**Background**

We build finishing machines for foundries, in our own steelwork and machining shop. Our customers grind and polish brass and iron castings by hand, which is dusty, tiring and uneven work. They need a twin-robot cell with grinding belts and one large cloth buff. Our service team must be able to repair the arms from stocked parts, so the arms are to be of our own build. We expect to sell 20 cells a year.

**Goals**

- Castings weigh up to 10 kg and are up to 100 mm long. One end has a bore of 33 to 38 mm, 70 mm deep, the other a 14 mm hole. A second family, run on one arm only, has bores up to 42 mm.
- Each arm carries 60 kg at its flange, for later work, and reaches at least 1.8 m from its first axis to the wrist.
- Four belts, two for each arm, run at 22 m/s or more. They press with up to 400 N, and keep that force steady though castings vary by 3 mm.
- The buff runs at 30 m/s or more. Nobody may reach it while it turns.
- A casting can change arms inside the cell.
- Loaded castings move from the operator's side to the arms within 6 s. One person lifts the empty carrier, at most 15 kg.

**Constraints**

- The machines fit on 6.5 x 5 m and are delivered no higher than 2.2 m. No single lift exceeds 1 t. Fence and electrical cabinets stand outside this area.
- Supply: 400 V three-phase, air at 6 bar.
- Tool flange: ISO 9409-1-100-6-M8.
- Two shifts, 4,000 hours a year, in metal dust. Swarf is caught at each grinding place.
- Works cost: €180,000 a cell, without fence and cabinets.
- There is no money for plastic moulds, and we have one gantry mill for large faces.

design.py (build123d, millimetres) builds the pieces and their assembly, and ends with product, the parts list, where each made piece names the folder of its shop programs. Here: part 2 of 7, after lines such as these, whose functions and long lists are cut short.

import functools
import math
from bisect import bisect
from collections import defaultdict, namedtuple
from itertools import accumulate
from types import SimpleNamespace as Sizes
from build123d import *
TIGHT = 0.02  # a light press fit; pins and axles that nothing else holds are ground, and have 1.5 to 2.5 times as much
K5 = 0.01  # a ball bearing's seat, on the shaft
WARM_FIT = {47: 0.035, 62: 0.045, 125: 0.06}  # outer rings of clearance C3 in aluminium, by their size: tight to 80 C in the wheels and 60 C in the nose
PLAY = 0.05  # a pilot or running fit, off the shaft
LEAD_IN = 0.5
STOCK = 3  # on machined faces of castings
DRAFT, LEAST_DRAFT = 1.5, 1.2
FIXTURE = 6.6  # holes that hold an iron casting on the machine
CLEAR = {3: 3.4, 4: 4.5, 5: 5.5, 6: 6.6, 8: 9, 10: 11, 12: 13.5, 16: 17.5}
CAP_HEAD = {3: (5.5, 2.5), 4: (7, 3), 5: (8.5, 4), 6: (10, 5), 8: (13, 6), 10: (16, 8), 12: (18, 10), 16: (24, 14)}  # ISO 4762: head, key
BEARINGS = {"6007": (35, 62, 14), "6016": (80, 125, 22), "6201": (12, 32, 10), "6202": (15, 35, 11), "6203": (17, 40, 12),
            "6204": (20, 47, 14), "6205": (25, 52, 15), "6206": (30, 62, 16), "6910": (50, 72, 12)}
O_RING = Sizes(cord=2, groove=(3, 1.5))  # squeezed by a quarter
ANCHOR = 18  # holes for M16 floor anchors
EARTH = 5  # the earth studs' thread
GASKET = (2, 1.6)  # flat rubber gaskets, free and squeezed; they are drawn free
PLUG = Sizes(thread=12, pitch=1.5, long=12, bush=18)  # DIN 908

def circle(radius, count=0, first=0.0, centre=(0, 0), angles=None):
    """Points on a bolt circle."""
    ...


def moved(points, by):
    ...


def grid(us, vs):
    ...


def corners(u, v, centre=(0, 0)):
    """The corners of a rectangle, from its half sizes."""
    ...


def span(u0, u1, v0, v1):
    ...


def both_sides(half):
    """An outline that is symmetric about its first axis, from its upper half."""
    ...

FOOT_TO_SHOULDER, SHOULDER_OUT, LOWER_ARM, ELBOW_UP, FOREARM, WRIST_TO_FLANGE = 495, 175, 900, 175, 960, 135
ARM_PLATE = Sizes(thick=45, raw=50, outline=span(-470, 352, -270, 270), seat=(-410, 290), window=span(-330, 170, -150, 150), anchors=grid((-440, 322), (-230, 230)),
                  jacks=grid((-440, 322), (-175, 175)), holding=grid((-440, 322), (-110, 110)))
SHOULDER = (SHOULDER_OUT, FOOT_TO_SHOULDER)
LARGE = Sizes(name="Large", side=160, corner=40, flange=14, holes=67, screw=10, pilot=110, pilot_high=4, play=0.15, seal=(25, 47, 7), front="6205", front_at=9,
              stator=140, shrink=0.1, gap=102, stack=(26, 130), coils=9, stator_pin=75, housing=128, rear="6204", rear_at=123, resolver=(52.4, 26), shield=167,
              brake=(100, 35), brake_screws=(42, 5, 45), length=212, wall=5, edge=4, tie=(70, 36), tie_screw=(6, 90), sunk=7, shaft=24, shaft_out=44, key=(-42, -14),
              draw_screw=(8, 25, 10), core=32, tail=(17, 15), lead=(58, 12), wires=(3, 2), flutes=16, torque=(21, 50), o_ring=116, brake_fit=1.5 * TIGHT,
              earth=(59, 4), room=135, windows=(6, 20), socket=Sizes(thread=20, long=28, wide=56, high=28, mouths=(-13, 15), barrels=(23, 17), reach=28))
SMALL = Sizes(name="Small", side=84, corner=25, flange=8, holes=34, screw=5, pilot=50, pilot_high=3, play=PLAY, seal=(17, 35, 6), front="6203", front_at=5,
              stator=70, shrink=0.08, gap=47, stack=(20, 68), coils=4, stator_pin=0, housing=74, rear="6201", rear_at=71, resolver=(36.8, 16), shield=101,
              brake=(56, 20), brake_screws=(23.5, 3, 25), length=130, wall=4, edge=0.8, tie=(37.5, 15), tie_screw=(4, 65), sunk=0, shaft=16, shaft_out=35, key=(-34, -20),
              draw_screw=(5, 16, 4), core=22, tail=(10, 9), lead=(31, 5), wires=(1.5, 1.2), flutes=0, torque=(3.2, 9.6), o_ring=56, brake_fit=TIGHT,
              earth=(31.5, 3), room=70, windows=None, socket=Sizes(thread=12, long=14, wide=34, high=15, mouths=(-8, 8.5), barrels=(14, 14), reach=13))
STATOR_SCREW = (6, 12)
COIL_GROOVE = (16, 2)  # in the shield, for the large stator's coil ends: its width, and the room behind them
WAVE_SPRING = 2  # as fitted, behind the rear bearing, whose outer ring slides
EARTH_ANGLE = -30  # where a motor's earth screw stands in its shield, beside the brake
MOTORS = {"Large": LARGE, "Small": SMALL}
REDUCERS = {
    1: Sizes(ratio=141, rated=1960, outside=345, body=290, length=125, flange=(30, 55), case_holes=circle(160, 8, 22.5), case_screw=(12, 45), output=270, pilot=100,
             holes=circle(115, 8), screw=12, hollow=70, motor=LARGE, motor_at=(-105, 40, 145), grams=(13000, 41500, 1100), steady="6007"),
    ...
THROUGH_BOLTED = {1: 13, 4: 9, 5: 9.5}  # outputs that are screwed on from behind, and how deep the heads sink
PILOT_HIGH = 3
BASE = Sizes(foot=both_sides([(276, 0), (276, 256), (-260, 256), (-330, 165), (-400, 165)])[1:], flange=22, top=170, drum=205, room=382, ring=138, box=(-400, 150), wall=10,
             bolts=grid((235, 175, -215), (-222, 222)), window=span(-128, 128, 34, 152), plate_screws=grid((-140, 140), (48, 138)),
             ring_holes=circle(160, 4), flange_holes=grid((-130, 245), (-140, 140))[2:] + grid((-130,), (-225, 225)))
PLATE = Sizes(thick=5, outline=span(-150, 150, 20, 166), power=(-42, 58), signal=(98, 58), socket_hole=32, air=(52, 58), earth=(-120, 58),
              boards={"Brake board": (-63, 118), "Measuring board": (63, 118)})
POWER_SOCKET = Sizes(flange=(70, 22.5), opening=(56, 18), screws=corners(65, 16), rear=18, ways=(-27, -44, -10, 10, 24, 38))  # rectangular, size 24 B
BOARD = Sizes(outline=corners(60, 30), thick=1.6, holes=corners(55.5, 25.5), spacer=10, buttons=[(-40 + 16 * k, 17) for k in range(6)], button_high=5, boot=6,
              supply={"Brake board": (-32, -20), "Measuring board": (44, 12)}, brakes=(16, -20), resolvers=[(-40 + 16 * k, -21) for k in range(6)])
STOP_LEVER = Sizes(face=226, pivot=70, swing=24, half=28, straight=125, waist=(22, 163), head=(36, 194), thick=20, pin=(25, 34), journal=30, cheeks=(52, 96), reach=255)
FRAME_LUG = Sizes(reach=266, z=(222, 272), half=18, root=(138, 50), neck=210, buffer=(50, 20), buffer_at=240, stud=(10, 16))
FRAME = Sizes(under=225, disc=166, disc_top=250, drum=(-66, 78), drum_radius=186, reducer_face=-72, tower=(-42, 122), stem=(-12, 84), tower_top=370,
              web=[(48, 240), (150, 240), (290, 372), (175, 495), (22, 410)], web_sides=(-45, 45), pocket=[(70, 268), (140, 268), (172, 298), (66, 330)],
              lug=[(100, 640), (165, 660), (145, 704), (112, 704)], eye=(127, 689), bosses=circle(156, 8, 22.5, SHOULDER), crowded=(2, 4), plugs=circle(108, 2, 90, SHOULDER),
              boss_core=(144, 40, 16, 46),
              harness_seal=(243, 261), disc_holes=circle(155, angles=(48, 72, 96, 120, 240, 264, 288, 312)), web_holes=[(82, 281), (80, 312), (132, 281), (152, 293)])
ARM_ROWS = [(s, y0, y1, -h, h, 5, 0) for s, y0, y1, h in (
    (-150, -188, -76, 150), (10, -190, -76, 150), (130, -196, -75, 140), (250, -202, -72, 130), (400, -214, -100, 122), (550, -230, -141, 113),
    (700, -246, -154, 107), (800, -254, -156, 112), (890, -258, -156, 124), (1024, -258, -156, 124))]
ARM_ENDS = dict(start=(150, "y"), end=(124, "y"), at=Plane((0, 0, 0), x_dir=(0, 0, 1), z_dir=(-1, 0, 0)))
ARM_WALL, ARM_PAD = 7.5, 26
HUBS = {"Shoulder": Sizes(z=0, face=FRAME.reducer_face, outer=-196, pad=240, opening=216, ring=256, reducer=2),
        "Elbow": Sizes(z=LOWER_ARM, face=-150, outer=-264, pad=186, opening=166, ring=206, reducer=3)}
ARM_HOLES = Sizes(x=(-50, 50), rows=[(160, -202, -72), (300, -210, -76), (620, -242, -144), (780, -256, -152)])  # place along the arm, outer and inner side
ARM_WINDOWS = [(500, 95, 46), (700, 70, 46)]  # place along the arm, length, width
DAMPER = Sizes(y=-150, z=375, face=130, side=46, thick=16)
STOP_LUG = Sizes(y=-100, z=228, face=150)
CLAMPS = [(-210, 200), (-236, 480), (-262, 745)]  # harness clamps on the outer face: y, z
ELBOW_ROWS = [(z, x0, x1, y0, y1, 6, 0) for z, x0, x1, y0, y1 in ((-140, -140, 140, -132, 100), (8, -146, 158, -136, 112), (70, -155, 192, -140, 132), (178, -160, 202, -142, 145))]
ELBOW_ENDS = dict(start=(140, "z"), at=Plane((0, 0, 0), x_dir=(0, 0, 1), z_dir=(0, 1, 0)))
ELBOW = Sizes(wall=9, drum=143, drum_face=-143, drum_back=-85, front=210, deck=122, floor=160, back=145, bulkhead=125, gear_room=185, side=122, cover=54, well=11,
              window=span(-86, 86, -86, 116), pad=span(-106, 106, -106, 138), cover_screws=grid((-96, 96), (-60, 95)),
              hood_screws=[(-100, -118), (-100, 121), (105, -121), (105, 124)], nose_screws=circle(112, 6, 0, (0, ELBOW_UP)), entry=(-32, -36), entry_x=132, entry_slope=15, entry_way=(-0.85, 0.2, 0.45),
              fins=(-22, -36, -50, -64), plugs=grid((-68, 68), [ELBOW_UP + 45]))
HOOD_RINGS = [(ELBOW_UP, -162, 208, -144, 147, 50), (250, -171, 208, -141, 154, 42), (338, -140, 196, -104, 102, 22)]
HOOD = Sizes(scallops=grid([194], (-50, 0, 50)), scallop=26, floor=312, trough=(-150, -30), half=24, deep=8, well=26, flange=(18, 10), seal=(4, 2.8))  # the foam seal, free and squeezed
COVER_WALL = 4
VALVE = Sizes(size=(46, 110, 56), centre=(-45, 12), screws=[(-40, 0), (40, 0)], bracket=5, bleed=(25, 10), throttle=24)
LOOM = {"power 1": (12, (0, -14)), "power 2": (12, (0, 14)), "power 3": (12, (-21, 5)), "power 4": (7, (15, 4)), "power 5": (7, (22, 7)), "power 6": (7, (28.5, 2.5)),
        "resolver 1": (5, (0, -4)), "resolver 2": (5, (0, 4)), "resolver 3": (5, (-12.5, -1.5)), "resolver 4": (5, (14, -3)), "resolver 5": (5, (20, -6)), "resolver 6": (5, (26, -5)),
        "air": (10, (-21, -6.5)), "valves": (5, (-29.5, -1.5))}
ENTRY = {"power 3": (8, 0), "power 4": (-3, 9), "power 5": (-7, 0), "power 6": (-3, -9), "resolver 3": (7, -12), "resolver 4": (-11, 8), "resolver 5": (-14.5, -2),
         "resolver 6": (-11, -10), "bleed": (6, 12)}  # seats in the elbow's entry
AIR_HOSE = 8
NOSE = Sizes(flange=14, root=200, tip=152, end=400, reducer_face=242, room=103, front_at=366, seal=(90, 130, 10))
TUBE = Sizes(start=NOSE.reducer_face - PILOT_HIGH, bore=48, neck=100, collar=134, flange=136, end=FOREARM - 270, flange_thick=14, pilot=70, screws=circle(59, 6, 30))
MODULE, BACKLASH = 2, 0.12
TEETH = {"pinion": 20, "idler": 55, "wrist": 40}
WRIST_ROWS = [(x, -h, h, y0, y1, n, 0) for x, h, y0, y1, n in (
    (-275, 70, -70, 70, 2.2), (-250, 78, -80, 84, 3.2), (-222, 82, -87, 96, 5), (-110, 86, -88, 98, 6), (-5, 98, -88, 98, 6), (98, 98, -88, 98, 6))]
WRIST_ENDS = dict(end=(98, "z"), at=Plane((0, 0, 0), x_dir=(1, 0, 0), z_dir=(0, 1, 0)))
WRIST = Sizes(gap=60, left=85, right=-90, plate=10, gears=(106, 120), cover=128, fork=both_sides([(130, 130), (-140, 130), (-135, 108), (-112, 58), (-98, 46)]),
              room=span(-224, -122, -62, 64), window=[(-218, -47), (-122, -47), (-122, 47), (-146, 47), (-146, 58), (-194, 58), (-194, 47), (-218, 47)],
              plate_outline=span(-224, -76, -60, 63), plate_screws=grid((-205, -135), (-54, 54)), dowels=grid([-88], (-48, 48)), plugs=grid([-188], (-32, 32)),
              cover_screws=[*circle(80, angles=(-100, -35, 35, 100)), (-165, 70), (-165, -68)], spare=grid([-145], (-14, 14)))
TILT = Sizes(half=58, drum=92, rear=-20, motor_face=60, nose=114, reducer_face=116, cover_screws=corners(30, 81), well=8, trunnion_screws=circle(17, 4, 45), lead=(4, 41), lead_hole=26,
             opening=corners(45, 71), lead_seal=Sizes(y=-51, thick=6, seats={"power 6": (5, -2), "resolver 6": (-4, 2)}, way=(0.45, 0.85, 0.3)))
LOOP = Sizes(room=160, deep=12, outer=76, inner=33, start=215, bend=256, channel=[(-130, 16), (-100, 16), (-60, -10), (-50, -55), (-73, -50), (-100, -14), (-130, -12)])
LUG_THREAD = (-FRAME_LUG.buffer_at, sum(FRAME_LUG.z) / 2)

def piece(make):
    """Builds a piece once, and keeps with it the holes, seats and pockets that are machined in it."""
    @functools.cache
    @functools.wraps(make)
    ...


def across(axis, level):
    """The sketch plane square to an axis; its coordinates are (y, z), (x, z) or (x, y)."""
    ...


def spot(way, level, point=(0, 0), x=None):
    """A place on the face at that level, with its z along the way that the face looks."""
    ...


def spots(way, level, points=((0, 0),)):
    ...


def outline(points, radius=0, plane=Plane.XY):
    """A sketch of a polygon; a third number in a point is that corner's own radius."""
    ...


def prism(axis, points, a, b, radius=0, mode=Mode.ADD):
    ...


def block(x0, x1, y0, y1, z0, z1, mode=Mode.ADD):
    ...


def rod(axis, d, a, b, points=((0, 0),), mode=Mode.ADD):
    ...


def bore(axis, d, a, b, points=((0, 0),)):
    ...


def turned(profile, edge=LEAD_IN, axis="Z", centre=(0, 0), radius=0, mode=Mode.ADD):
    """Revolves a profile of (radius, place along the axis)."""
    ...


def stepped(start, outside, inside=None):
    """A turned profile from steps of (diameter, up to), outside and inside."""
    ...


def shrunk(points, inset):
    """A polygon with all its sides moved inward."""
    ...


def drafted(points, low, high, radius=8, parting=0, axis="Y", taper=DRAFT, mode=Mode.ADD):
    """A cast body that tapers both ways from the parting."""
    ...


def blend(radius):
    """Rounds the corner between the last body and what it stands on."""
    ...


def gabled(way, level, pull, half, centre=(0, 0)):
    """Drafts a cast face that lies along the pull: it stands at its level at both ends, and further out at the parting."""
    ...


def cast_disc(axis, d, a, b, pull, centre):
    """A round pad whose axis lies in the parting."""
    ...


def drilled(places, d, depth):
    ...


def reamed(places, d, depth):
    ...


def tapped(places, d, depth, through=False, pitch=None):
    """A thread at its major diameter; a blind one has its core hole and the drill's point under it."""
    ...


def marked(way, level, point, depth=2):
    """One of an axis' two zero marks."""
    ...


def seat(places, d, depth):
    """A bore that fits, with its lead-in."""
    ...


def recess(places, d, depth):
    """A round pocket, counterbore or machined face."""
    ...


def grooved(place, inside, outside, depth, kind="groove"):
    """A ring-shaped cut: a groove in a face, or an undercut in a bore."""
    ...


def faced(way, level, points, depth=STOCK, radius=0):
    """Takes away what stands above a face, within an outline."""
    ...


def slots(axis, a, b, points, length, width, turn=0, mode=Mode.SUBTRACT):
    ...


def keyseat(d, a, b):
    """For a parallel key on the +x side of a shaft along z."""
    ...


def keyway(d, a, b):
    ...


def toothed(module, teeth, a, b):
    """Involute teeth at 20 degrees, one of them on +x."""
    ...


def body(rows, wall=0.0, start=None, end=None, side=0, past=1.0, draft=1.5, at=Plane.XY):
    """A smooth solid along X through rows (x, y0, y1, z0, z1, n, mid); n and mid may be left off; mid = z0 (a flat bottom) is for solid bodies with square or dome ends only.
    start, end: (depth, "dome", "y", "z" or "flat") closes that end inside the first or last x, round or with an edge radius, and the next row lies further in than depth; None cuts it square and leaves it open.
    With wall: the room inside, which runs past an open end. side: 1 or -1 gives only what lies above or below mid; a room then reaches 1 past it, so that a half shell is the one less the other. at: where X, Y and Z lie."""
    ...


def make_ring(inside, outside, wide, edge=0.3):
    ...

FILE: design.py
# ---------------------------------------------------------------- servo motors
def motor_section(m):
    h, c = m.side / 2, m.side / 2 - m.corner
    return [(h, -c), (h, c), (c, h), (-c, h), (-h, c), (-h, -c), (-c, -h), (c, -h)]


def motor_ties(m):
    a, b = m.tie
    return [(a, b), (-b, a), (-a, -b), (b, -a)]


def motor_earth(m):
    return circle(m.earth[0], 1, EARTH_ANGLE)[0]


def motor_rotor(m):
    """Where the magnets lie along the shaft."""
    return m.stack[0] + m.coils, m.stack[1] - m.coils


@piece
def make_motor_housing(size):
    m = MOTORS[size]
    _, outside, wide = BEARINGS[m.front]
    with BuildPart() as housing:
        prism("Z", motor_section(m), m.flange, m.housing, 3)
        if m.flutes:
            reach = m.side / 2 + 9
            bore("Z", 24, m.flange, m.housing, grid((-reach, reach), (-m.flutes, m.flutes)) + grid((-m.flutes, m.flutes), (-reach, reach)))
        prism("Z", corners(m.side / 2, m.side / 2), 0, m.flange, m.screw + 2)
        rod("Z", m.pilot - m.play, -m.pilot_high, 0)
        seat(spots("+Z", m.housing), m.stator, m.housing - m.stack[0])
        recess(spots("+Z", m.stack[0]), m.stator - 8, m.stack[0] - m.front_at - wide)
        seat(spots("+Z", m.front_at + wide), outside - TIGHT, wide)
        recess(spots("+Z", m.front_at), m.seal[1] - 4, m.front_at + m.pilot_high)
        seat(spots("-Z", -m.pilot_high), m.seal[1], m.seal[2])
        wide, deep = O_RING.groove
        grooved(spot("-Z", 0), m.o_ring + O_RING.cord - wide, m.o_ring + O_RING.cord + wide, deep)
        drilled(spots("-Z", 0, corners(m.holes, m.holes)), CLEAR[m.screw], m.flange)
        tapped(spots("+Z", m.housing, motor_ties(m)), m.tie_screw[0], 3 * m.tie_screw[0])
        if m.stator_pin:
            tapped(spots("+X", m.side / 2, [(0, m.stator_pin)]), 6, (m.side - m.stator) / 2 + 0.5, True)
    return housing.part


@piece
def make_motor_shield(size):
    m = MOTORS[size]
    _, outside, wide = BEARINGS[m.rear]
    with BuildPart() as shield:
        prism("Z", motor_section(m), m.housing, m.shield, 3)
        rod("Z", m.stator - m.play, m.rear_at, m.housing)
        seat(spots("-Z", m.rear_at), outside + TIGHT, wide + WAVE_SPRING)
        if m.stack[1] > m.rear_at:
            grooved(spot("-Z", m.rear_at), m.gap, m.gap + 2 * COIL_GROOVE[0], m.stack[1] + COIL_GROOVE[1] - m.rear_at)
        seat(spots("+Z", m.shield), *m.resolver)
        recess(spots("-Z", m.rear_at + wide + WAVE_SPRING), outside - 6, m.shield - m.resolver[1] - m.rear_at - wide - WAVE_SPRING)
        drilled(spots("+Z", m.shield, motor_ties(m)), CLEAR[m.tie_screw[0]], m.shield - m.housing)
        drilled(spots("+Z", m.shield, [(m.lead[0], 0)]), m.lead[1], m.shield - m.rear_at)
        recess(spots("+Z", m.shield, [((m.resolver[0] / 2 + m.lead[0]) / 2 - 1, 0)]), m.lead[0] - m.resolver[0] / 2 + 2, 2 * m.wires[1])  # the resolver's lead passes under the brake
        tapped(spots("+Z", m.shield, circle(m.brake_screws[0], 3, 60)), m.brake_screws[1], 2.6 * m.brake_screws[1])
        tapped(spots("+Z", m.shield, [motor_earth(m)]), m.earth[1], 2.6 * m.earth[1])
    return shield.part


def motor_socket(m):
    return spot("+X", m.side / 2, (0, (m.shield + m.length) / 2), "+Z")


@piece
def make_motor_cover(size):
    m = MOTORS[size]
    tie = m.tie_screw[0]
    with BuildPart() as cover:
        prism("Z", motor_section(m), m.shield, m.length, 6)
        chamfer(cover.edges().group_by(Axis.Z)[-1], m.edge)
        recess(spots("-Z", m.shield), m.room, m.length - m.wall - m.shield)
        drilled(spots("+Z", m.length, motor_ties(m)), CLEAR[tie], m.length - m.shield)
        if m.sunk:
            recess(spots("+Z", m.length, motor_ties(m)), CAP_HEAD[tie][0] + 1, m.sunk)
        tapped([motor_socket(m)], m.socket.thread, (m.side - m.room) / 2 + 1, True, 1.5)
    return cover.part


@piece
def make_motor_shaft(size):
    m = MOTORS[size]
    front, rear, magnets = BEARINGS[m.front], BEARINGS[m.rear], motor_rotor(m)
    with BuildPart() as shaft:
        turned(stepped(-m.shaft_out, [
            (m.shaft, -m.pilot_high - 1), (front[0] + K5, m.front_at + front[2]), (front[0] + 5, m.stack[0]), (m.core + 5, magnets[0]), (m.core + 2 * TIGHT, magnets[1]),
            (rear[0] + 5, m.rear_at), (rear[0] + K5, m.shield - m.resolver[1]), (m.tail[0] + TIGHT, m.shield + 2), (m.tail[1] + m.brake_fit, m.shield + m.brake[1] - 4)]), 0.4)
        keyseat(m.shaft, *m.key)
        d, length, web = m.draw_screw
        tapped(spots("-Z", -m.shaft_out), d, length - web + 3)
    return shaft.part


@piece
def make_stator(size):
    """Shrunk into its housing; the large one has a groove for a set screw as well."""
    m = MOTORS[size]
    magnets = motor_rotor(m)
    coil_ends = min(m.stator - 6, m.gap + 2 * (COIL_GROOVE[0] - COIL_GROOVE[1]))
    with BuildPart() as stator:
        turned(stepped(m.stack[0], [(m.stator + m.shrink, magnets[1]), (coil_ends, m.stack[1])], [(m.gap + 6, magnets[0]), (m.gap, magnets[1]), (m.gap + 6, m.stack[1])]))
        if m.stator_pin:
            block(m.side / 2 - STATOR_SCREW[1], m.side / 2, -3.05, 3.05, *m.stack, Mode.SUBTRACT)
    return stator.part


@piece
def make_rotor(size):
    """The large one gives its 21 N m with 15 kPa at the air gap; windows in its laminations keep it light."""
    m = MOTORS[size]
    long = motor_rotor(m)[1] - motor_rotor(m)[0]
    with BuildPart() as rotor:
        turned(stepped(0, [(m.gap - 1.2, long)], [(m.core, long)]), 0.3)
        if m.windows:
            count, d = m.windows
            bore("Z", d, 0, long, circle((m.core + m.gap) / 4, count))
    return rotor.part


def make_resolver(size, turning):
    m = MOTORS[size]
    outside, wide = m.resolver
    return make_ring(m.tail[0], 0.6 * outside - 0.6, wide - 0.5) if turning else make_ring(0.6 * outside, outside - PLAY, wide)


def make_wave_spring(size):
    """The room that its waves take, as fitted."""
    outside = BEARINGS[MOTORS[size].rear][1]
    return make_ring(outside - 7, outside - 0.4, WAVE_SPRING)


@piece
def make_brake(size):
    m = MOTORS[size]
    d, high = m.brake
    with BuildPart() as brake:
        turned(stepped(0, [(d, high)], [(m.tail[1] + 10, 4), (0.7 * d, 10), (m.tail[1] + 10, high)]))
        drilled(spots("+Z", high, circle(m.brake_screws[0], 3, 60)), CLEAR[m.brake_screws[1]], high)
    return brake.part


@piece
def make_brake_disc(size):
    m = MOTORS[size]
    end = m.brake[1] - 5
    with BuildPart() as disc:
        turned(stepped(2, [(m.tail[1] + 8, 4.2), (0.7 * m.brake[0] - 2, 9.8), (m.tail[1] + 8, end)], [(m.tail[1], end)]), 0.3)
    return disc.part


@piece
def make_motor_socket(size):
    """Two keyed, sealed sockets side by side, one for power, earth and brake and one for the resolver; their mouths look along the motor."""
    s = MOTORS[size].socket
    with BuildPart() as socket:
        rod("Z", s.thread, -6, 0)
        prism("Z", corners(s.long / 2, s.wide / 2), 0, s.high, 3 if size == "Large" else 1)
        for y, barrel in zip(s.mouths, s.barrels):
            rod("X", barrel, -s.reach, 0, [(y, s.high / 2)])
            bore("X", barrel - 3, -s.reach, 4 - s.reach, [(y, s.high / 2)])
            top = (s.high + barrel - 3) / 2
            block(-s.reach, 4 - s.reach, y - 0.8, y + 0.8, top - 1, top + 0.5)
    return socket.part


# ---------------------------------------------------------------- reducers
def rear_wall(axis):
    return 24 if axis == 3 else 10


@piece
def make_reducer_case(axis):
    r = REDUCERS[axis]
    front, back = r.flange
    with BuildPart() as case:
        inside = [(r.output + 1, -2)] if axis in THROUGH_BOLTED else [(r.motor.shaft + 14, rear_wall(axis) - r.length), (r.output + 1, -2)]
        turned(stepped(-r.length, [(r.body - PLAY, -back), (r.outside, -front), (r.body - PLAY, -2)], inside))
        drilled(spots("+Z", -front, r.case_holes), CLEAR[r.case_screw[0]], back - front)
        if axis == 2:
            seat(spots("+Z", -2), *r.seal[1:])
        if axis == 3:
            recess(spots("-Z", -r.length), r.motor.pilot, r.motor.pilot_high + 1)
            tapped(spots("-Z", -r.length, corners(r.motor.holes, r.motor.holes)), r.motor.screw, 20)
    return case.part


@piece
def make_reducer_output(axis):
    r = REDUCERS[axis]
    back = -r.length if axis in THROUGH_BOLTED else rear_wall(axis) + 1 - r.length
    with BuildPart() as output:
        rim = [(r.output, -r.seal[2] - 3), (r.seal[0], 0)] if axis == 2 else [(r.output, 0)]
        turned(stepped(back, [*rim, (r.pilot - PLAY, PILOT_HIGH)], [(r.hollow, PILOT_HIGH)]))
        room = (r.motor or SMALL).shaft + 13
        bore("Z", room, *((-50, 0) if axis == 1 else (back, -8)), [r.motor_at[:2]])
        if axis in THROUGH_BOLTED:
            drilled(spots("+Z", 0, r.holes), CLEAR[r.screw], r.length)
            recess(spots("-Z", back, r.holes), CAP_HEAD[r.screw][0] + 1, THROUGH_BOLTED[axis])
        else:
            tapped(spots("+Z", 0, r.holes), r.screw, 2 * r.screw)
        if not r.motor:
            bore("Z", room + 6, -14.6, -9.4)  # the input's collar runs here
    return output.part


@piece
def make_tube_reducer_case():
    r = REDUCERS[4]
    front, back = r.flange
    with BuildPart() as case:
        turned(stepped(-back, [(r.outside, -front), (r.body - PLAY, -2)], [(r.output + 1, -2)]))
        drilled(spots("+Z", -front, r.case_holes), CLEAR[r.case_screw[0]], back - front)
    return case.part


@piece
def make_tube_reducer_output():
    """With the room of its centre gear."""
    r = REDUCERS[4]
    with BuildPart() as output:
        turned(stepped(-r.length - r.sleeve[1], [(r.sleeve[0], -r.length), (r.centre_gear, -r.flange[1] - 1), (r.output, 0)], [(r.hollow, -PILOT_HIGH), (r.pilot, 0)]))
        drilled(spots("+Z", 0, r.holes), CLEAR[r.screw], r.length)
        recess(spots("-Z", -r.length, r.holes), CAP_HEAD[r.screw][0] + 1, THROUGH_BOLTED[4])
    return output.part


@piece
def make_input_gear(size, length, steady=None):
    """The input of a reducer: it slides over the motor's key, and a screw draws it onto the shaft's end. steady: the bearing that it runs in, next to its teeth."""
    m = MOTORS[size]
    d, _, web = m.draw_screw
    outside = [(m.shaft + 12, -8)]
    if steady:
        journal, _, wide = BEARINGS[steady]
        teeth_end = FRAME.under - FRAME.tower_top
        outside[:0] = [(journal - 1, teeth_end), (journal + K5, teeth_end + wide + 2)]
    with BuildPart() as gear:
        turned(stepped(-length, outside, [(CAP_HEAD[d][0] + 1, -m.shaft_out - web), (CLEAR[d], -m.shaft_out), (m.shaft + K5, -8)]), 0.3)
        keyway(m.shaft, -m.shaft_out, -8)
    return gear.part


@piece
def make_keyed_stub(hub, hub_long, d, length, key_from, key_long, collar=0):
    """The turning part of a unit whose shaft stands out along +z."""
    with BuildPart() as stub:
        turned(stepped(-hub_long, [*[(hub + 6, collar - hub_long)] * bool(collar), (hub, 0), (d, length)]))
        keyseat(d, key_from, key_from + key_long)
    return stub.part


@piece
def make_gear(module, teeth, wide, d):
    """A spur gear, keyed and shrunk on its shaft."""
    with BuildPart() as gear:
        toothed(module, teeth, 0, wide)
        turned([(0, 0), (d / 2 + LEAD_IN, 0), (d / 2 - TIGHT / 2, LEAD_IN), (d / 2 - TIGHT / 2, wide - LEAD_IN), (d / 2 + LEAD_IN, wide), (0, wide)], 0, mode=Mode.SUBTRACT)
        keyway(d, 0, wide)
    return gear.part


@piece
def make_idler_gear():
    wide = WRIST.gears[1] - WRIST.gears[0]
    _, outside, seat_wide = BEARINGS["6201"]
    with BuildPart() as gear:
        toothed(MODULE, TEETH["idler"], 0, wide)
        seat(spots("+Z", wide), outside - TIGHT, seat_wide + 2)
        bore("Z", outside - 6, 0, wide)
    return gear.part


# ---------------------------------------------------------------- the arm's castings: each as its outside and the room that its core leaves
@functools.cache
def base_casting():
    b, s = BASE, STOP_LEVER
    slope, lean = math.tan(math.radians(s.swing)), s.half / math.cos(math.radians(s.swing)) + PLAY
    with BuildPart() as cheeks:
        for side in (-1, 1):
            drafted(span(b.drum - 35, s.reach, *(side * y for y in s.cheeks)), 0, b.top - 2, 4, 0, "Z", LEAST_DRAFT)
        prism("X", [(-lean, s.pivot), (lean, s.pivot), *((side * (lean + slope * (b.top - s.pivot)), b.top) for side in (1, -1))], 0, s.reach + 5, mode=Mode.SUBTRACT)
    with BuildPart() as ribs:
        for side in (-1, 1):
            drafted([(100, side * 146), (120, side * 134), (262, side * 170), (262, side * 186)], 0, b.ring, 3, 0, "Z")
            drafted(span(20, 140, side * 210 - 42, side * 210 + 42), 0, b.ring + 10, 12, 0, "Z")
    with BuildPart() as outside:
        turned([(0, 0), (b.drum, 0), (b.drum - 4, b.top - 10), (b.drum - 14, b.top + STOCK), (0, b.top + STOCK)], 0)
        add(ribs.part)
        blend(4)
        drafted(span(b.drum - 25, s.face + 1, -s.half - 2, s.half + 2), 0, s.pivot + s.half + 2, 6, 0, "Z", LEAST_DRAFT)
        add(cheeks.part)
        drafted(span(b.box[0] - 5.5, -100, -b.box[1] - 7, b.box[1] + 7), -STOCK, b.top - 2, 12, -STOCK, "Z", LEAST_DRAFT)
        drafted(b.foot, -STOCK, b.flange, 18, -STOCK, "Z")
        blend(3)
    with BuildPart() as room:
        prism("Z", span(b.box[0] + 18, -100, b.wall - b.box[1], b.box[1] - b.wall), -STOCK, b.top - 2 - b.wall, 10)
        bore("Z", b.room, b.ring, b.top)  # the ring that the reducer's screws go into runs on across the connector box
        turned(stepped(-STOCK, [(b.room, b.ring), (REDUCERS[1].body - 2 * STOCK, b.top + STOCK)]), 0)
        prism("X", b.window, b.box[0] - 12, b.box[0] + 30, 10)
        for side in (-1, 1):
            prism("Z", [(x, side * y) for x, y in ((34, 150), (34, 236), (126, 236), (126, 182), (92, 182), (76, 150))], -STOCK, b.ring - 4, 8)
    return outside.part, room.part


@piece
def make_base():
    b, r = BASE, REDUCERS[1]
    outside, room = base_casting()
    with BuildPart() as base:
        add(outside)
        add(room, mode=Mode.SUBTRACT)
        faced("-Z", 0, span(-420, 282, -270, 270))
        faced("+Z", b.top, corners(b.drum, b.drum))
        faced("-X", b.box[0], span(-175, 175, -5, b.top + 5), 10)
        seat(spots("+Z", b.top), r.body, b.top - b.ring)
        tapped(spots("+Z", b.top, r.case_holes), r.case_screw[0], 24)
        drilled(spots("-Z", 0, b.bolts), CLEAR[16], b.flange)
        tapped(spots("-X", b.box[0], b.plate_screws), 5, 11)
        drilled(spots("+Z", b.top, b.ring_holes), FIXTURE, b.top - b.ring)
        drilled(spots("+Z", b.flange, b.flange_holes), FIXTURE, b.flange)
        reamed(spots("+X", STOP_LEVER.face, [(0, STOP_LEVER.pivot)]), STOP_LEVER.pin[0], STOP_LEVER.pin[1] + 2)
        marked("+Z", b.top, (0, r.outside / 2 + 10))
    return base.part


@functools.cache
def frame_casting():
    f, r = FRAME, REDUCERS[2]
    near, far = f.drum[0] - STOCK, f.drum[1] + STOCK
    x = REDUCERS[1].motor_at[0]
    pad, s = LARGE.side / 2 + 4, FRAME_LUG
    with BuildPart() as lug:
        drafted(span(-s.reach, -s.root[0], *s.z), -s.root[1], s.root[1], 6)
        prism("Z", both_sides([(5 - s.root[0], s.root[1] - 1), (-s.neck, s.half, 20), (-s.reach - 5, s.half)]), s.z[0] - 5, s.z[1] + 5, mode=Mode.INTERSECT)
    with BuildPart() as outside:
        turned([(0, f.under - STOCK - 6), (f.disc, f.under - STOCK - 6), (f.disc, f.disc_top, 6), (0, f.disc_top + 12)], 0)
        gabled("-Z", f.under - STOCK, "Y", f.disc + 2)
        drafted(f.web, *f.web_sides)
        drafted(span(x - 38, x + 38, f.disc_top - 6, 355), *f.stem, 6)
        drafted([(x + 40, 334), (x + pad, 342), (x + pad, f.tower_top + 6), (x - pad, f.tower_top + 6), (x - pad, 342), (x - 40, 334)], *f.tower, 6)
        turned([(0, near), (f.drum_radius - 6, near, 4), (f.drum_radius - 4, -8), (f.drum_radius, -4), (f.drum_radius + 1, 0), (f.drum_radius - 1, 16, 14), (150, 56, 10),
                (128, 62, 6), (124, far, 3), (0, far)], 0, "Y", SHOULDER)
        blend(6)
        for k, point in enumerate(f.bosses):
            turned([(0, 8), (19, 8), (17, 60, 5), (0, 60)], 0, "Y", point)
            if k not in f.crowded:  # these lie close to the lug and the web
                blend(4)
        drafted(f.lug, -30, 24, 10)
        add(lug.part)
        for side in f.web_sides:
            drafted(f.pocket, side, math.copysign(12, side), 8, side, taper=3, mode=Mode.SUBTRACT)
    with BuildPart() as room:
        seat_at = f.reducer_face + r.flange[1]
        turned(stepped(near, [(r.outside + 4 - 2 * STOCK, seat_at - STOCK), (r.body - 2 * STOCK, seat_at + 20), (r.body + 5, f.reducer_face + r.length + 3), (LARGE.pilot - 2 * STOCK, far)]), 0, "Y", SHOULDER)
        turned([(0, 8), (172, 8, 5), (172, 14), (140, 47), (0, 47)], 0, "Y", SHOULDER)
        radius, long, wide, top = f.boss_core
        for x, z in circle(radius, len(f.bosses), 22.5):  # the bosses are cored out from inside
            slots("Y", 10, top, moved([(x, z)], SHOULDER), long, wide, math.degrees(math.atan2(z, x)), Mode.ADD)
    return outside.part, room.part


@piece
def make_frame():
    f, first, second = FRAME, REDUCERS[1], REDUCERS[2]
    outside, room = frame_casting()
    seat_at, motor = f.reducer_face + second.flange[1], first.motor_at[:2]
    with BuildPart() as frame:
        add(outside)
        add(room, mode=Mode.SUBTRACT)
        recess(spots("-Z", f.under - STOCK - 10), first.body + 4, STOCK + 10)
        seat(spots("-Z", f.under), first.pilot, PILOT_HIGH + 1)
        recess(spots("-Z", f.under), first.hollow, 40)
        tapped(spots("-Z", f.under, first.holes), first.screw, 20)
        _, race, wide = BEARINGS[first.steady]
        seat(spots("-Z", f.under, [motor]), race - TIGHT, wide + 1)
        recess(spots("-Z", f.under + wide + 1, [motor]), race - 8, 2)
        tapped(spots("+Y", FRAME_LUG.half, [LUG_THREAD]), FRAME_LUG.stud[0], 2 * FRAME_LUG.half, True)
        marked("+Y", f.disc, (0, f.under + 12))
        marked("+X", SHOULDER_OUT + f.drum_radius, (-50, FOOT_TO_SHOULDER), 8)
        faced("+Z", f.tower_top, corners(90, 90, motor), 7)
        seat(spots("+Z", f.tower_top, [motor]), LARGE.pilot, LARGE.pilot_high + 1)
        drilled(spots("+Z", f.tower_top, [motor]), 45, f.tower_top - f.under)
        tapped(spots("+Z", f.tower_top, corners(LARGE.holes, LARGE.holes, motor)), LARGE.screw, 19)
        recess(spots("-Y", f.drum[0] - STOCK, [SHOULDER]), 2 * f.drum_radius, STOCK)
        recess(spots("-Y", f.drum[0], [SHOULDER]), second.outside + 4, seat_at - f.drum[0])
        seat(spots("-Y", seat_at, [SHOULDER]), second.body, 20)
        tapped(spots("-Y", seat_at, moved(second.case_holes, SHOULDER)), second.case_screw[0], 24)
        recess(spots("+Y", f.drum[1] + STOCK, [SHOULDER]), 256, STOCK)
        seat(spots("+Y", f.drum[1], [SHOULDER]), LARGE.pilot, f.drum[1] - f.reducer_face - second.length - 3)
        tapped(spots("+Y", f.drum[1], corners(LARGE.holes, LARGE.holes, SHOULDER)), LARGE.screw, 20)
        tapped(spots("+Y", f.drum[1], f.plugs), PLUG.thread, f.drum[1] - f.reducer_face - second.length - 3, True, PLUG.pitch)
        drilled(spots("+Y", 24, [f.eye]), FIXTURE, 54)
        drilled(spots("+Z", f.disc_top + 2, f.disc_holes), FIXTURE, f.disc_top + 6 - f.under)
        drilled(spots("+Y", 12, f.web_holes), FIXTURE, 24)
    return frame.part


@functools.cache
def lower_arm_casting():
    with BuildPart() as outside:
        add(body(ARM_ROWS, **ARM_ENDS))
        for hub in HUBS.values():
            cast_disc("Y", hub.pad, hub.face - 40, hub.face + STOCK, "X", (0, hub.z))
            cast_disc("Y", hub.ring, hub.outer - STOCK, hub.outer + 45, "X", (0, hub.z))
        drafted(corners(27, 27, (DAMPER.y, DAMPER.z)), 90, DAMPER.face, 6, 90, "X")
        turned([(0, 0), (31, 0), (27, STOP_LUG.face, 8), (0, STOP_LUG.face)], 0, "X", (STOP_LUG.y, STOP_LUG.z))
        for y, z in CLAMPS:
            turned([(0, y - STOCK - 1), (20, y - STOCK), (24, y + 25), (0, y + 25)], 0, "Y", (0, z))
    with BuildPart() as room:
        add(body(ARM_ROWS, ARM_WALL, **ARM_ENDS))
        for y, z in CLAMPS:
            bore("Y", 30, y, y + 24, [(0, z)])
        prism("X", corners(16, 16, (DAMPER.y, DAMPER.z)), DAMPER.face - 28, DAMPER.face, 6, Mode.SUBTRACT)
        for hub in HUBS.values():
            bore("Y", hub.pad - 6, hub.face - ARM_PAD - STOCK, hub.face, [(0, hub.z)])
            bore("Y", hub.ring - 6, hub.outer, hub.outer + 22, [(0, hub.z)])
            rod("Y", hub.opening, hub.outer - 30, hub.outer + 30, [(0, hub.z)])
        for z, length, width in ARM_WINDOWS:
            slots("Y", -185, -95, [(0, z)], length, width, 90, Mode.ADD)
    return outside.part, room.part


def cap_screws(hub):
    return circle((hub.ring + hub.opening) / 4, 3, 30, (0, hub.z))


@piece
def make_lower_arm():
    outside, room = lower_arm_casting()
    with BuildPart() as arm:
        add(outside)
        add(room, mode=Mode.SUBTRACT)
        for hub in HUBS.values():
            r, centre = REDUCERS[hub.reducer], [(0, hub.z)]
            recess(spots("+Y", hub.face + STOCK + 5, centre), hub.pad + 4, STOCK + 5)
            seat(spots("+Y", hub.face, centre), r.pilot, PILOT_HIGH + 1)
            drilled(spots("+Y", hub.face, moved(r.holes, *centre)), CLEAR[r.screw], ARM_PAD + STOCK)
            recess(spots("-Y", hub.outer - STOCK - 5, centre), hub.ring + 4, STOCK + 5)
            recess(spots("-Y", hub.face - ARM_PAD - STOCK, moved(r.holes, *centre)), CAP_HEAD[r.screw][0] + 5, STOCK)
            tapped(spots("-Y", hub.outer, cap_screws(hub)), 5, 10)
        for y, z in CLAMPS:
            recess(spots("-Y", y - STOCK - 2, [(0, z)]), 46, STOCK + 2)
            tapped(spots("-Y", y, [(0, z)]), 8, 14)
        for z, *sides in ARM_HOLES.rows:
            for way, y in zip(("-Y", "+Y"), sides):
                drilled(spots(way, y, grid(ARM_HOLES.x, [z])), FIXTURE, 26)
        tapped(spots("+X", DAMPER.face, [(DAMPER.y, DAMPER.z)]), 8, 15)
        for hub, row in zip(HUBS.values(), (ARM_ROWS[0], ARM_ROWS[-1])):
            marked("+X", row[4], (hub.face - 30, hub.z), 4.5)
    return arm.part

@functools.cache
def elbow_casting():
    e, r = ELBOW, REDUCERS[3]
    axis_4, seat_at = (0, ELBOW_UP), HUBS["Elbow"].face + r.flange[1]
    with BuildPart() as outside:
        add(body(ELBOW_ROWS, **ELBOW_ENDS))
        turned([(0, e.drum_face - STOCK), (e.drum - 1, e.drum_face - STOCK, 3), (e.drum + 3, 0), (0, 0)], 0, "Y")
        cast_disc("X", 2 * e.bulkhead, e.back - STOCK, e.front + STOCK, "Y", axis_4)
        for angle in e.fins:
            drafted([tuple(Vector(*p).rotate(Axis.Z, angle))[:2] for p in span(128, 150, -6, 6)], 0, 78, 2)
        drafted([(u + math.copysign(3, u), v + math.copysign(3, v)) for u, v in e.pad], 0, e.side + STOCK, 28)
    with BuildPart() as room:
        add(body(ELBOW_ROWS, e.wall, **ELBOW_ENDS))
        bore("X", 2 * e.bulkhead - 2, e.back - STOCK, e.front + 10, [axis_4])
        prism("Y", [(-170, -150), (170, -150), (170, 20), (52, 150), (-170, 150)], e.drum_face - 10, e.drum_back, 0, Mode.SUBTRACT)
        prism("Y", shrunk(e.pad, -14), e.side - 16, e.side + 30, 20, Mode.SUBTRACT)  # a collar joins the sunk pad to the wall all round
        bore("Z", 32, ELBOW_UP - 30, ELBOW_UP + 10, e.hood_screws)
        turned(stepped(e.drum_face - STOCK, [(r.outside + 4 - 2 * STOCK, seat_at - STOCK), (r.body - 2 * STOCK, e.drum_back), (r.body + 8, -20)]), 0, "Y")
        prism("Y", e.window, -44, e.side + 26, 10)
        turned(stepped(e.back - 10, [(TUBE.bore + 4, e.floor + STOCK), (e.gear_room - 2 * STOCK, e.front + 10)]), 0, "X", axis_4)
    return outside.part, room.part


@piece
def make_elbow_housing():
    e, r = ELBOW, REDUCERS[3]
    outside, room = elbow_casting()
    axis_4, pinion, seat_at = [(0, ELBOW_UP)], (0, ELBOW_UP + REDUCERS[4].motor_at[1]), HUBS["Elbow"].face + r.flange[1]
    with BuildPart() as housing:
        add(outside)
        add(room, mode=Mode.SUBTRACT)
        recess(spots("-Y", e.drum_face - STOCK), 2 * e.drum + 4, STOCK)
        recess(spots("-Y", e.drum_face), r.outside + 4, seat_at - e.drum_face)
        seat(spots("-Y", seat_at), r.body, e.drum_back - seat_at)
        tapped(spots("-Y", seat_at, r.case_holes), r.case_screw[0], 23)
        faced("+Y", e.side, span(-112, 112, -112, 142), 26, 12)
        tapped(spots("+Y", e.side, e.cover_screws), 5, 12)
        faced("+Z", ELBOW_UP, span(-180, e.deck, -170, 170), STOCK, 10.5)
        faced("+Z", pinion[1] - 43, span(e.back - 22, e.back, -90, 90), 94, 10.5)
        tapped(spots("+Z", ELBOW_UP, e.hood_screws), 6, 14)
        recess(spots("+X", e.front + 8, axis_4), 2 * e.bulkhead + 4, 8)
        seat(spots("+X", e.front, axis_4), e.gear_room, e.front - e.floor)
        seat(spots("+X", e.floor, axis_4), *REDUCERS[4].seal[1:])
        tapped(spots("-X", e.back, e.plugs), PLUG.thread, e.floor - e.back, True, PLUG.pitch)  # to fill and to vent the gear room
        faced("+X", e.floor, corners(31, 31, pinion), e.front - e.floor, 10.5)
        seat(spots("+X", e.floor, [pinion]), SMALL.pilot, e.floor - e.back)
        tapped(spots("-X", e.back, corners(SMALL.holes, SMALL.holes, pinion)), SMALL.screw, 10)
        tapped(spots("+X", e.front, e.nose_screws), 8, 20)
        drilled(spots("+X", e.drum + 5, [e.entry]), 44, 40)  # the harness enters here
        marked("+X", e.drum, (e.drum_face + 18, 0), 3)
    return housing.part


def gear_case(y, inset):
    """The outline of the fifth axis' gear case, for its flange, gasket and cover."""
    with BuildSketch(across("Y", y)) as sketch:
        with BuildLine():
            top, low = circle(90 - inset, angles=(95, -95))
            rear = -232 + inset
            ThreePointArc(top, (90 - inset, 0), low)
            FilletPolyline(low, (rear, inset - 69), (rear, 72 - inset), top, radius=24 - inset / 2)
        make_face()
    return sketch.sketch


@functools.cache
def wrist_casting():
    w, r = WRIST, REDUCERS[5]
    with BuildPart() as outside:
        add(body(WRIST_ROWS, **WRIST_ENDS))
        loft([gear_case(w.left - 40, -2), gear_case(w.left + 6, -0.8)], ruled=True)  # the flange under the cover's rim
        block(-300, 120, w.left + STOCK, 120, -120, 120, Mode.SUBTRACT)
        gabled("-X", TUBE.end - FOREARM - STOCK, "Y", 76)
        turned([(0, w.right - STOCK), (52, w.right - STOCK), (60, -70), (0, -70)], 0, "Y")
    with BuildPart() as room:
        prism("Y", w.fork, -w.gap, w.gap, 8)
        prism("Y", w.room, -74, w.left - 18, 14)
        prism("Y", w.window, 0, w.left + STOCK, 5)
        turned(stepped(-280, [(TUBE.bore, -255), (90, -215)]), 0, "X")
        rod("Y", LOOP.room, -w.gap - LOOP.deep, -w.gap + 2)
        prism("Y", LOOP.channel, -w.gap - LOOP.deep, -w.gap + 2)
        rod("Y", r.body - 2 * STOCK, 0, w.left + STOCK)
        rod("Y", BEARINGS["6910"][1] - 14, w.right - STOCK, 0)
    return outside.part, room.part


@piece
def make_wrist_housing():
    w, r = WRIST, REDUCERS[5]
    outside, room = wrist_casting()
    rear = TUBE.end - FOREARM
    with BuildPart() as housing:
        add(outside)
        add(room, mode=Mode.SUBTRACT)
        faced("+Y", w.left, span(-280, 110, -110, 110))
        seat(spots("+Y", w.left), r.body, w.left - w.gap)
        tapped(spots("+Y", w.left, r.case_holes), r.case_screw[0], 13)
        tapped(spots("+Y", w.left, w.plate_screws + w.cover_screws), 5, 12)
        reamed(spots("+Y", w.left, w.dowels), 8, w.left - w.gap)
        recess(spots("-Y", w.right - STOCK), 116, STOCK)
        seat(spots("-Y", w.right), BEARINGS["6910"][1] - TIGHT, BEARINGS["6910"][2] + 2)
        faced("-X", rear, corners(85, 85), STOCK + 2)
        seat(spots("-X", rear), TUBE.pilot, 5)
        tapped(spots("-X", rear, TUBE.screws), 8, 18)
        for way, side in (("+Z", 1), ("-Z", -1)):  # for a hose clip
            tapped(spots(way, side * WRIST_ROWS[3][2], w.spare), 6, 12)
        marked("+Z", WRIST_ROWS[-1][2], (0, w.gap + 9), 6)
    return housing.part


@functools.cache
def tilt_casting():
    t, r = TILT, REDUCERS[6]
    side = t.half + STOCK
    with BuildPart() as outside:
        turned([(0, -side), (t.drum - 1.6, -side), (t.drum, 0), (t.drum - 1.6, side), (0, side)], 0, "Y")
        drafted(span(-120, t.rear - STOCK - 3, -120, 120), -70, 70, 0, taper=-DRAFT, mode=Mode.SUBTRACT)
        turned([(0, 50), (50, 50), (52, 84, 12), (t.half, t.nose - 8), (t.half, t.nose + STOCK), (0, t.nose + STOCK + 2)], 0, "X")
    with BuildPart() as room:
        prism("X", corners(44, 44), t.rear - 10, t.motor_face - STOCK, 9)
        prism("X", corners(44, 70), t.rear - 10, 22, 9)
        rod("X", SMALL.pilot - 2 * STOCK, 0, t.nose + 10)
        rod("X", r.body - 2 * STOCK, t.reducer_face - r.length + 2, t.nose + 10)
    return outside.part, room.part


@piece
def make_tilt_housing():
    t, fifth, sixth = TILT, REDUCERS[5], REDUCERS[6]
    outside, room = tilt_casting()
    seat_at, floor = t.reducer_face - sixth.flange[1], t.reducer_face - sixth.length - 1
    with BuildPart() as housing:
        add(outside)
        add(room, mode=Mode.SUBTRACT)
        for way, side, pilot in (("+Y", t.half, fifth.pilot), ("-Y", -t.half, BEARINGS["6910"][0])):
            faced(way, side, span(-35, 100, -100, 100))
            seat(spots(way, side), pilot, PILOT_HIGH + (way == "+Y"))
        tapped(spots("+Y", t.half, fifth.holes), fifth.screw, 14, True)
        tapped(spots("-Y", -t.half + PILOT_HIGH, t.trunnion_screws), 5, 11, True)
        drilled(spots("-Y", -t.half, [t.lead]), t.lead_hole, 15)
        faced("+X", t.nose, corners(64, 64), STOCK + 3)
        recess(spots("+X", t.nose), sixth.outside + 2, t.nose - seat_at)
        seat(spots("+X", seat_at), sixth.body, seat_at - floor)
        seat(spots("+X", floor), SMALL.pilot, floor - t.motor_face + STOCK)
        tapped(spots("+X", seat_at, sixth.case_holes), sixth.case_screw[0], 13)
        faced("-X", t.rear, corners(66, 100), STOCK + 4)
        faced("-X", t.motor_face, corners(43.5, 43.5), STOCK + 1, 8.5)
        tapped(spots("-X", t.motor_face, corners(SMALL.holes, SMALL.holes)), SMALL.screw, 10)
        tapped(spots("-X", t.rear, t.cover_screws), 4, 10)
        marked("+Z", t.drum, (0, t.half - 10), 3)
        marked("+Z", t.half, (t.nose - 4, 0))
    return housing.part


# ---------------------------------------------------------------- the arm's other pieces
@piece
def make_arm_plate():
    p = ARM_PLATE
    with BuildPart() as plate:
        prism("Z", p.outline, 0, p.raw, 15)
        prism("Z", p.window, 0, p.raw, 60, Mode.SUBTRACT)
        faced("+Z", p.thick, span(*p.seat, p.outline[0][1] - 15, p.outline[2][1] + 15), p.raw - p.thick, 12)
        tapped(spots("+Z", p.thick, BASE.bolts), 16, 32)
        drilled(spots("+Z", p.raw, p.anchors), ANCHOR, p.raw)
        drilled(spots("+Z", p.raw, p.holding), FIXTURE, p.raw)
        tapped(spots("+Z", p.raw, p.jacks), 12, p.raw, True)
    return plate.part


@piece
def make_connector_plate():
    with BuildPart() as plate:
        prism("Z", PLATE.outline, 0, PLATE.thick, 6)
        bore("Z", CLEAR[5], 0, PLATE.thick, BASE.plate_screws)
        bore("Z", BOARD.boot, 0, PLATE.thick, moved(BOARD.buttons, PLATE.boards["Brake board"]))
        bore("Z", PLATE.socket_hole + 0.5, 0, PLATE.thick, [PLATE.signal])
        prism("Z", corners(*POWER_SOCKET.opening, PLATE.power), 0, PLATE.thick, 3, Mode.SUBTRACT)
        tapped(spots("+Z", PLATE.thick, moved(POWER_SOCKET.screws, PLATE.power)), 4, PLATE.thick, True)
        bore("Z", 16.5, 0, PLATE.thick, [PLATE.air])
        tapped(spots("+Z", PLATE.thick, [PLATE.earth]), EARTH, PLATE.thick, True)
        tapped(spots("+Z", PLATE.thick, [p for centre in PLATE.boards.values() for p in moved(BOARD.holes, centre)]), 3, PLATE.thick, True)
    return plate.part


@piece
def make_plate_gasket():
    with BuildPart() as gasket:
        prism("Z", PLATE.outline, 0, GASKET[0], 6)
        prism("Z", BASE.window, 0, GASKET[0], 10, Mode.SUBTRACT)
        bore("Z", CLEAR[5], 0, GASKET[0], BASE.plate_screws)
    return gasket.part


@piece
def make_button_boot():
    """Shuts the hole over a brake button, and presses the button with its stem."""
    tip = BOARD.button_high + 0.4 - BOARD.spacer - PLATE.thick
    with BuildPart() as boot:
        turned([(0, tip), (2, tip), (2, -2), (BOARD.boot / 2, -2), (BOARD.boot / 2, 0), (6, 0), (6, 1), (3, 3), (0, 3)], 0)
    return boot.part


@piece
def make_power_socket():
    """Its flange lies on z = 0; a module for each motor."""
    s = POWER_SOCKET
    a, b = s.opening
    with BuildPart() as socket:
        prism("Z", corners(*s.flange), 0, 5, 4)
        prism("Z", corners(a + 4, b + 3.5), 5, 28, 5)
        prism("Z", corners(a - 1, b - 1), -PLATE.thick - s.rear, 0, 3)
        prism("Z", corners(a, b), 16, 28, 3, Mode.SUBTRACT)
        block(a - 3, a, -2, 2, 16, 28)
        bore("Z", CLEAR[4], 0, 5, s.screws)
    return socket.part


@piece
def make_harness_seal():
    """Shuts the first axis' hollow round the leads; drawn at its free size."""
    low, high = FRAME.harness_seal
    with BuildPart() as seal:
        turned(stepped(low, [(REDUCERS[1].hollow + 3.5, high)]), 2)
        for d, place in LOOM.values():
            bore("Z", d, low, high, [place])
    return seal.part


@piece
def make_stop_lever():
    """About its pivot, upright; its weight keeps it on the cheek where the lug last left it, and its head then meets the buffer flat."""
    s = STOP_LEVER
    side = [(s.half, 0), (s.half, s.straight), s.waist, s.head]
    with BuildPart() as lever:
        with BuildSketch():
            with BuildLine():
                ThreePointArc((-s.half, 0), (0, -s.half), (s.half, 0))
                FilletPolyline(*side, *((-u, v) for u, v in side[::-1]), radius=4)
            make_face()
        extrude(amount=s.thick)
        reamed(spots("+Z", s.thick), s.journal, s.thick)
    return lever.part


@piece
def make_lever_pin():
    s = STOP_LEVER
    with BuildPart() as pin:
        turned(stepped(-s.pin[1], [(s.pin[0] + 2 * TIGHT, 0), (s.journal - 4 * PLAY, s.thick + 1), (s.journal + 10, s.thick + 6)]))
    return pin.part


@piece
def make_stop_buffer():
    (d, high), (stud, long) = FRAME_LUG.buffer, FRAME_LUG.stud
    with BuildPart() as buffer:
        turned(stepped(-long, [(stud, 0), (d, high)]), 1)
    return buffer.part


@piece
def make_board():
    with BuildPart() as board:
        prism("Z", BOARD.outline, 0, BOARD.thick)
        bore("Z", 3.2, 0, BOARD.thick, BOARD.holes)
    return board.part


@piece
def make_board_spacer():
    with BuildPart() as spacer:
        prism("Z", circle(3.1, 6), 0, BOARD.spacer)
        rod("Z", 3, -4.5, 0)
        tapped(spots("+Z", BOARD.spacer), 3, 6)
    return spacer.part


@piece
def make_base_socket():
    with BuildPart() as socket:
        turned(stepped(-18, [(PLATE.socket_hole, 0), (42, 4), (36, 26)], [(26, -4), (0, 12), (30, 26)]))
        block(13, 16, -1.5, 1.5, 12, 26)
    return socket.part


@piece
def make_air_fitting():
    with BuildPart() as fitting:
        turned(stepped(-20, [(16, 0), (17, 22)], [(8, 22)]))
        prism("Z", circle(11, 6), 0, 6)
        bore("Z", 8, 0, 6)
    return fitting.part


@piece
def make_oil_plug(vent=False):
    with BuildPart() as plug:
        turned(stepped(-PLUG.long, [(PLUG.thread, 0), (17, 3), *[(12, 12), (16, 18)] * vent]))
        if vent:
            prism("Z", circle(8, 6), 3, 9)
        else:
            prism("Z", circle(3.46, 6), -4, 3, mode=Mode.SUBTRACT)
    return plug.part


@piece
def make_plug_bush():
    with BuildPart() as bush:
        turned(stepped(-PLUG.long, [(PLUG.bush - 2 * PLAY, 0)]))
        tapped(spots("+Z", 0), PLUG.thread, PLUG.long, True, PLUG.pitch)
    return bush.part


@piece
def make_hub_cap(name):
    hub = HUBS[name]
    with BuildPart() as cap:
        rod("Z", hub.ring - 2, 0, 3)
        bore("Z", CLEAR[5], 0, 3, [(u, v - hub.z) for u, v in cap_screws(hub)])
    return cap.part


@piece
def make_damper():
    with BuildPart() as damper:
        prism("Z", corners(DAMPER.side / 2, DAMPER.side / 2), 0, DAMPER.thick, 5)
        drilled(spots("+Z", DAMPER.thick), CLEAR[8], DAMPER.thick)
        recess(spots("+Z", DAMPER.thick), 15, DAMPER.thick - 8)
    return damper.part


@piece
def make_harness_clamp():
    """A twin clamp block for the harness and the air line."""
    with BuildPart() as clamp:
        prism("Y", span(-38, 38, 0, 32), -14, 14, 4)
        bore("Y", 23, -14, 14, [(-21, 16), (21, 16)])
        drilled(spots("+Z", 32), CLEAR[8], 32)
        recess(spots("+Z", 32), 15, 8)
    return clamp.part


@piece
def make_entry_liner():
    """Shuts the hole where the harness enters the elbow's sloping wall."""
    x, y, z = ELBOW.entry_way
    with BuildPart() as liner:
        turned(stepped(-20, [(44, 20)]), 0)
        Box(80, 80, 10, rotation=(ELBOW.entry_slope, 0, 0), mode=Mode.INTERSECT)
        for name, place in ENTRY.items():
            with Locations(Plane((*place, 0), z_dir=(y, z, x))):
                Cylinder((LOOM[name][0] if name in LOOM else AIR_HOSE) / 2, 50, mode=Mode.SUBTRACT)
    return liner.part


@functools.cache
def hood_shell():
    """The hood with its inner flange, before its rim is cut back for the seal."""
    e, h, wall, top = ELBOW, HOOD, COVER_WALL, HOOD_RINGS[-1][0]
    trough = lambda lower: [(h.trough[1] + lower, top + 1 - lower), (h.trough[0], top - h.deep - lower), (h.trough[0], top + 2), (h.trough[1] + lower, top + 2)]
    inset = lambda ring, t: (span(ring[1] + t, ring[2] - t, ring[3] + t, ring[4] - t), ring[5] - t)
    with BuildPart() as skin:
        loft([outline(*inset(ring, 0), Plane.XY.offset(ring[0])) for ring in HOOD_RINGS], ruled=True)
    with BuildPart() as room:
        loft([outline(*inset(ring, wall), Plane.XY.offset(ring[0] - wall * (ring[0] == top))) for ring in HOOD_RINGS], ruled=True)
        prism("Z", corners(250, 250), ELBOW_UP, ELBOW_UP + h.flange[1], mode=Mode.SUBTRACT)
        opening, radius = inset(HOOD_RINGS[0], h.flange[0])
        prism("Z", opening, ELBOW_UP, ELBOW_UP + h.flange[1], radius)
    with BuildPart() as hood:
        add(skin.part)
        add(room.part, mode=Mode.SUBTRACT)
        rod("Z", h.well, ELBOW_UP, top, e.hood_screws)
        rod("Z", h.scallop + 2 * wall, h.floor - wall, top, h.scallops)
        prism("Y", trough(wall), -h.half - wall, h.half + wall)
        add(skin.part, mode=Mode.INTERSECT)
        bore("Z", h.scallop, h.floor, top, h.scallops)
        prism("Y", trough(0), -h.half, h.half, mode=Mode.SUBTRACT)
    return hood.part


def under_hood(gap):
    """The elbow's deck, its step and its bulkhead, with a gap over them."""
    e = ELBOW
    with BuildPart() as deck:
        block(-200, e.deck, -160, 160, ELBOW_UP - 5, ELBOW_UP + gap)
        block(e.deck - gap, e.front + 5, -160, 160, ELBOW_UP - 5, ELBOW_UP + STOCK + gap)
        rod("X", 2 * (e.bulkhead + gap), e.back - 2 * STOCK - gap, e.front + 5, [(0, ELBOW_UP)])
    return deck.part


@piece
def make_hood():
    """Its four wells stand on the deck, and so set the seal's squeeze."""
    e = ELBOW
    with BuildPart() as hood:
        add(hood_shell())
        add(under_hood(HOOD.seal[1]), mode=Mode.SUBTRACT)
        rod("Z", HOOD.well - 6, ELBOW_UP, ELBOW_UP + 8, e.hood_screws)
        bore("Z", 16, ELBOW_UP + 8, 350, e.hood_screws)
        bore("Z", CLEAR[6], ELBOW_UP, 350, e.hood_screws)
    return hood.part


@piece
def make_hood_seal():
    """Foam strip along the deck and over the bulkhead; drawn at its free thickness."""
    with BuildPart() as seal:
        add(hood_shell())
        add(under_hood(HOOD.seal[0]), mode=Mode.INTERSECT)
        add(under_hood(0), mode=Mode.SUBTRACT)
        bore("Z", HOOD.well - 5, ELBOW_UP, ELBOW_UP + 10, ELBOW.hood_screws)
    return seal.part


@piece
def make_elbow_gasket():
    e = ELBOW
    with BuildPart() as gasket:
        prism("Y", shrunk(e.pad, 1), e.side, e.side + GASKET[0], 26)
        prism("Y", e.window, e.side, e.side + GASKET[0], 10, Mode.SUBTRACT)
        bore("Y", CLEAR[5], e.side, e.side + GASKET[0], e.cover_screws)
    return gasket.part


@piece
def make_elbow_motor_cover():
    e, wall = ELBOW, COVER_WALL
    (x0, z0), _, (x1, z1), _ = e.pad
    rings = lambda t: [outline(span(x0 + i + t, x1 - i - t, z0 + i + t, z1 - i - t), 24 - i / 2 - t, across("Y", y))
                       for y, i in ((e.side, 2), (e.side + e.cover - 17, 8), (e.side + e.cover - t, 16))]
    with BuildPart() as skin:
        loft(rings(0), ruled=True)
    with BuildPart() as cover:
        add(skin.part)
        loft(rings(wall), ruled=True, mode=Mode.SUBTRACT)
        rod("Y", 17, e.side, e.side + e.cover, e.cover_screws)  # the screws' wells are shut toward the inside
        add(skin.part, mode=Mode.INTERSECT)
        rod("Y", 18, e.side, e.side + 8, e.cover_screws)
        slots("Y", e.side + 8, e.side + e.cover, [(x + math.copysign(e.well / 2, x), z) for x, z in e.cover_screws], 2 * e.well, e.well)  # and open toward the outside
        bore("Y", CLEAR[5], e.side, e.side + 8, e.cover_screws)
    return cover.part


@piece
def make_nose():
    """The cone that carries the fourth reducer and the forearm's front bearing."""
    e, n, r = ELBOW, NOSE, REDUCERS[4]
    race, start = BEARINGS["6016"][1], n.reducer_face - r.flange[0]
    with BuildPart() as nose:
        inside = [(r.body, n.reducer_face + 1), (n.room, n.front_at), (race - WARM_FIT[race], n.end - n.seal[2]), (n.seal[1], n.end)]
        turned([((e.gear_room - PLAY) / 2, start), ((e.gear_room - PLAY) / 2, e.front), (e.bulkhead, e.front), (e.bulkhead, e.front + n.flange), (n.root / 2, e.front + n.flange),
                (n.tip / 2 + 3, n.end - 40), (n.tip / 2, n.end - 37), (n.tip / 2, n.end), *stepped(start, [(0, n.end)], inside)[2:]])
        drilled(spots("+Z", e.front + n.flange, [(u, v - ELBOW_UP) for u, v in e.nose_screws]), CLEAR[8], n.flange)
        tapped(spots("-Z", start, r.case_holes), r.case_screw[0], 18)
        marked("+Y", n.tip / 2, (0, n.end - 18))
    return nose.part


@piece
def make_forearm_tube():
    t, n, r = TUBE, NOSE, REDUCERS[4]
    journal, _, wide = BEARINGS["6016"]
    with BuildPart() as tube:
        shank = stepped(t.start, [(r.pilot - PLAY, n.front_at), (journal + K5, n.front_at + wide), (n.seal[0], n.end + 2), (t.collar, n.end + 14)])[:-2]
        turned([*shank, (t.neck / 2, n.end + 150), (t.neck / 2, t.end - t.flange_thick), (t.flange / 2, t.end - t.flange_thick), (t.flange / 2, t.end),
                ((t.pilot - PLAY) / 2, t.end), ((t.pilot - PLAY) / 2, t.end + 4), (t.bore / 2, t.end + 4), (t.bore / 2, t.start)])
        tapped(spots("-Z", t.start, r.holes), r.screw, 23)
        drilled(spots("+Z", t.end, [(v, u) for u, v in t.screws]), CLEAR[8], t.flange_thick)
        marked("+X", t.collar / 2, (0, n.end + 8))
    return tube.part


@piece
def make_valve_bracket():
    low = [p for p in ELBOW.nose_screws if p[1] < ELBOW_UP - 50]
    (u, v), (_, wide, high), thick = VALVE.centre, VALVE.size, VALVE.bracket
    with BuildPart() as bracket:
        prism("Z", [(u - wide / 2, v - high / 2), (u + wide / 2, v - high / 2), (70, 60), (70, 88), (50, 86), (20, 66), (-20, 66), (-50, 86), (-70, 88), (u - wide / 2, v + high / 2)], 0, thick, 5)
        bore("Z", CLEAR[8], 0, thick, low)
        tapped(spots("+Z", thick, moved(VALVE.screws, VALVE.centre)), 5, thick, True)
    return bracket.part


@piece
def make_valve_block(bleed=False):
    thick, wide, high = VALVE.size
    with BuildPart() as valves:
        prism("Z", corners(wide / 2, high / 2), 0, 20, 4)
        for k in (-1, 0, 1):
            prism("Z", corners(9, high / 2 - 3, (20 * k, 0)), 20, thick, 2)
        drilled(spots("+Z", 20, VALVE.screws), CLEAR[5], 20)
        if bleed:
            tapped(spots("-Y", -high / 2, [VALVE.bleed]), 10, 8, pitch=1)
    return valves.part


@piece
def make_bleed_throttle():
    """Lets 35 litres of air a minute into the elbow."""
    with BuildPart() as throttle:
        turned(stepped(-6, [(10, 0), (13, VALVE.throttle)]))
        prism("Z", circle(8, 6), 0, 6)
    return throttle.part
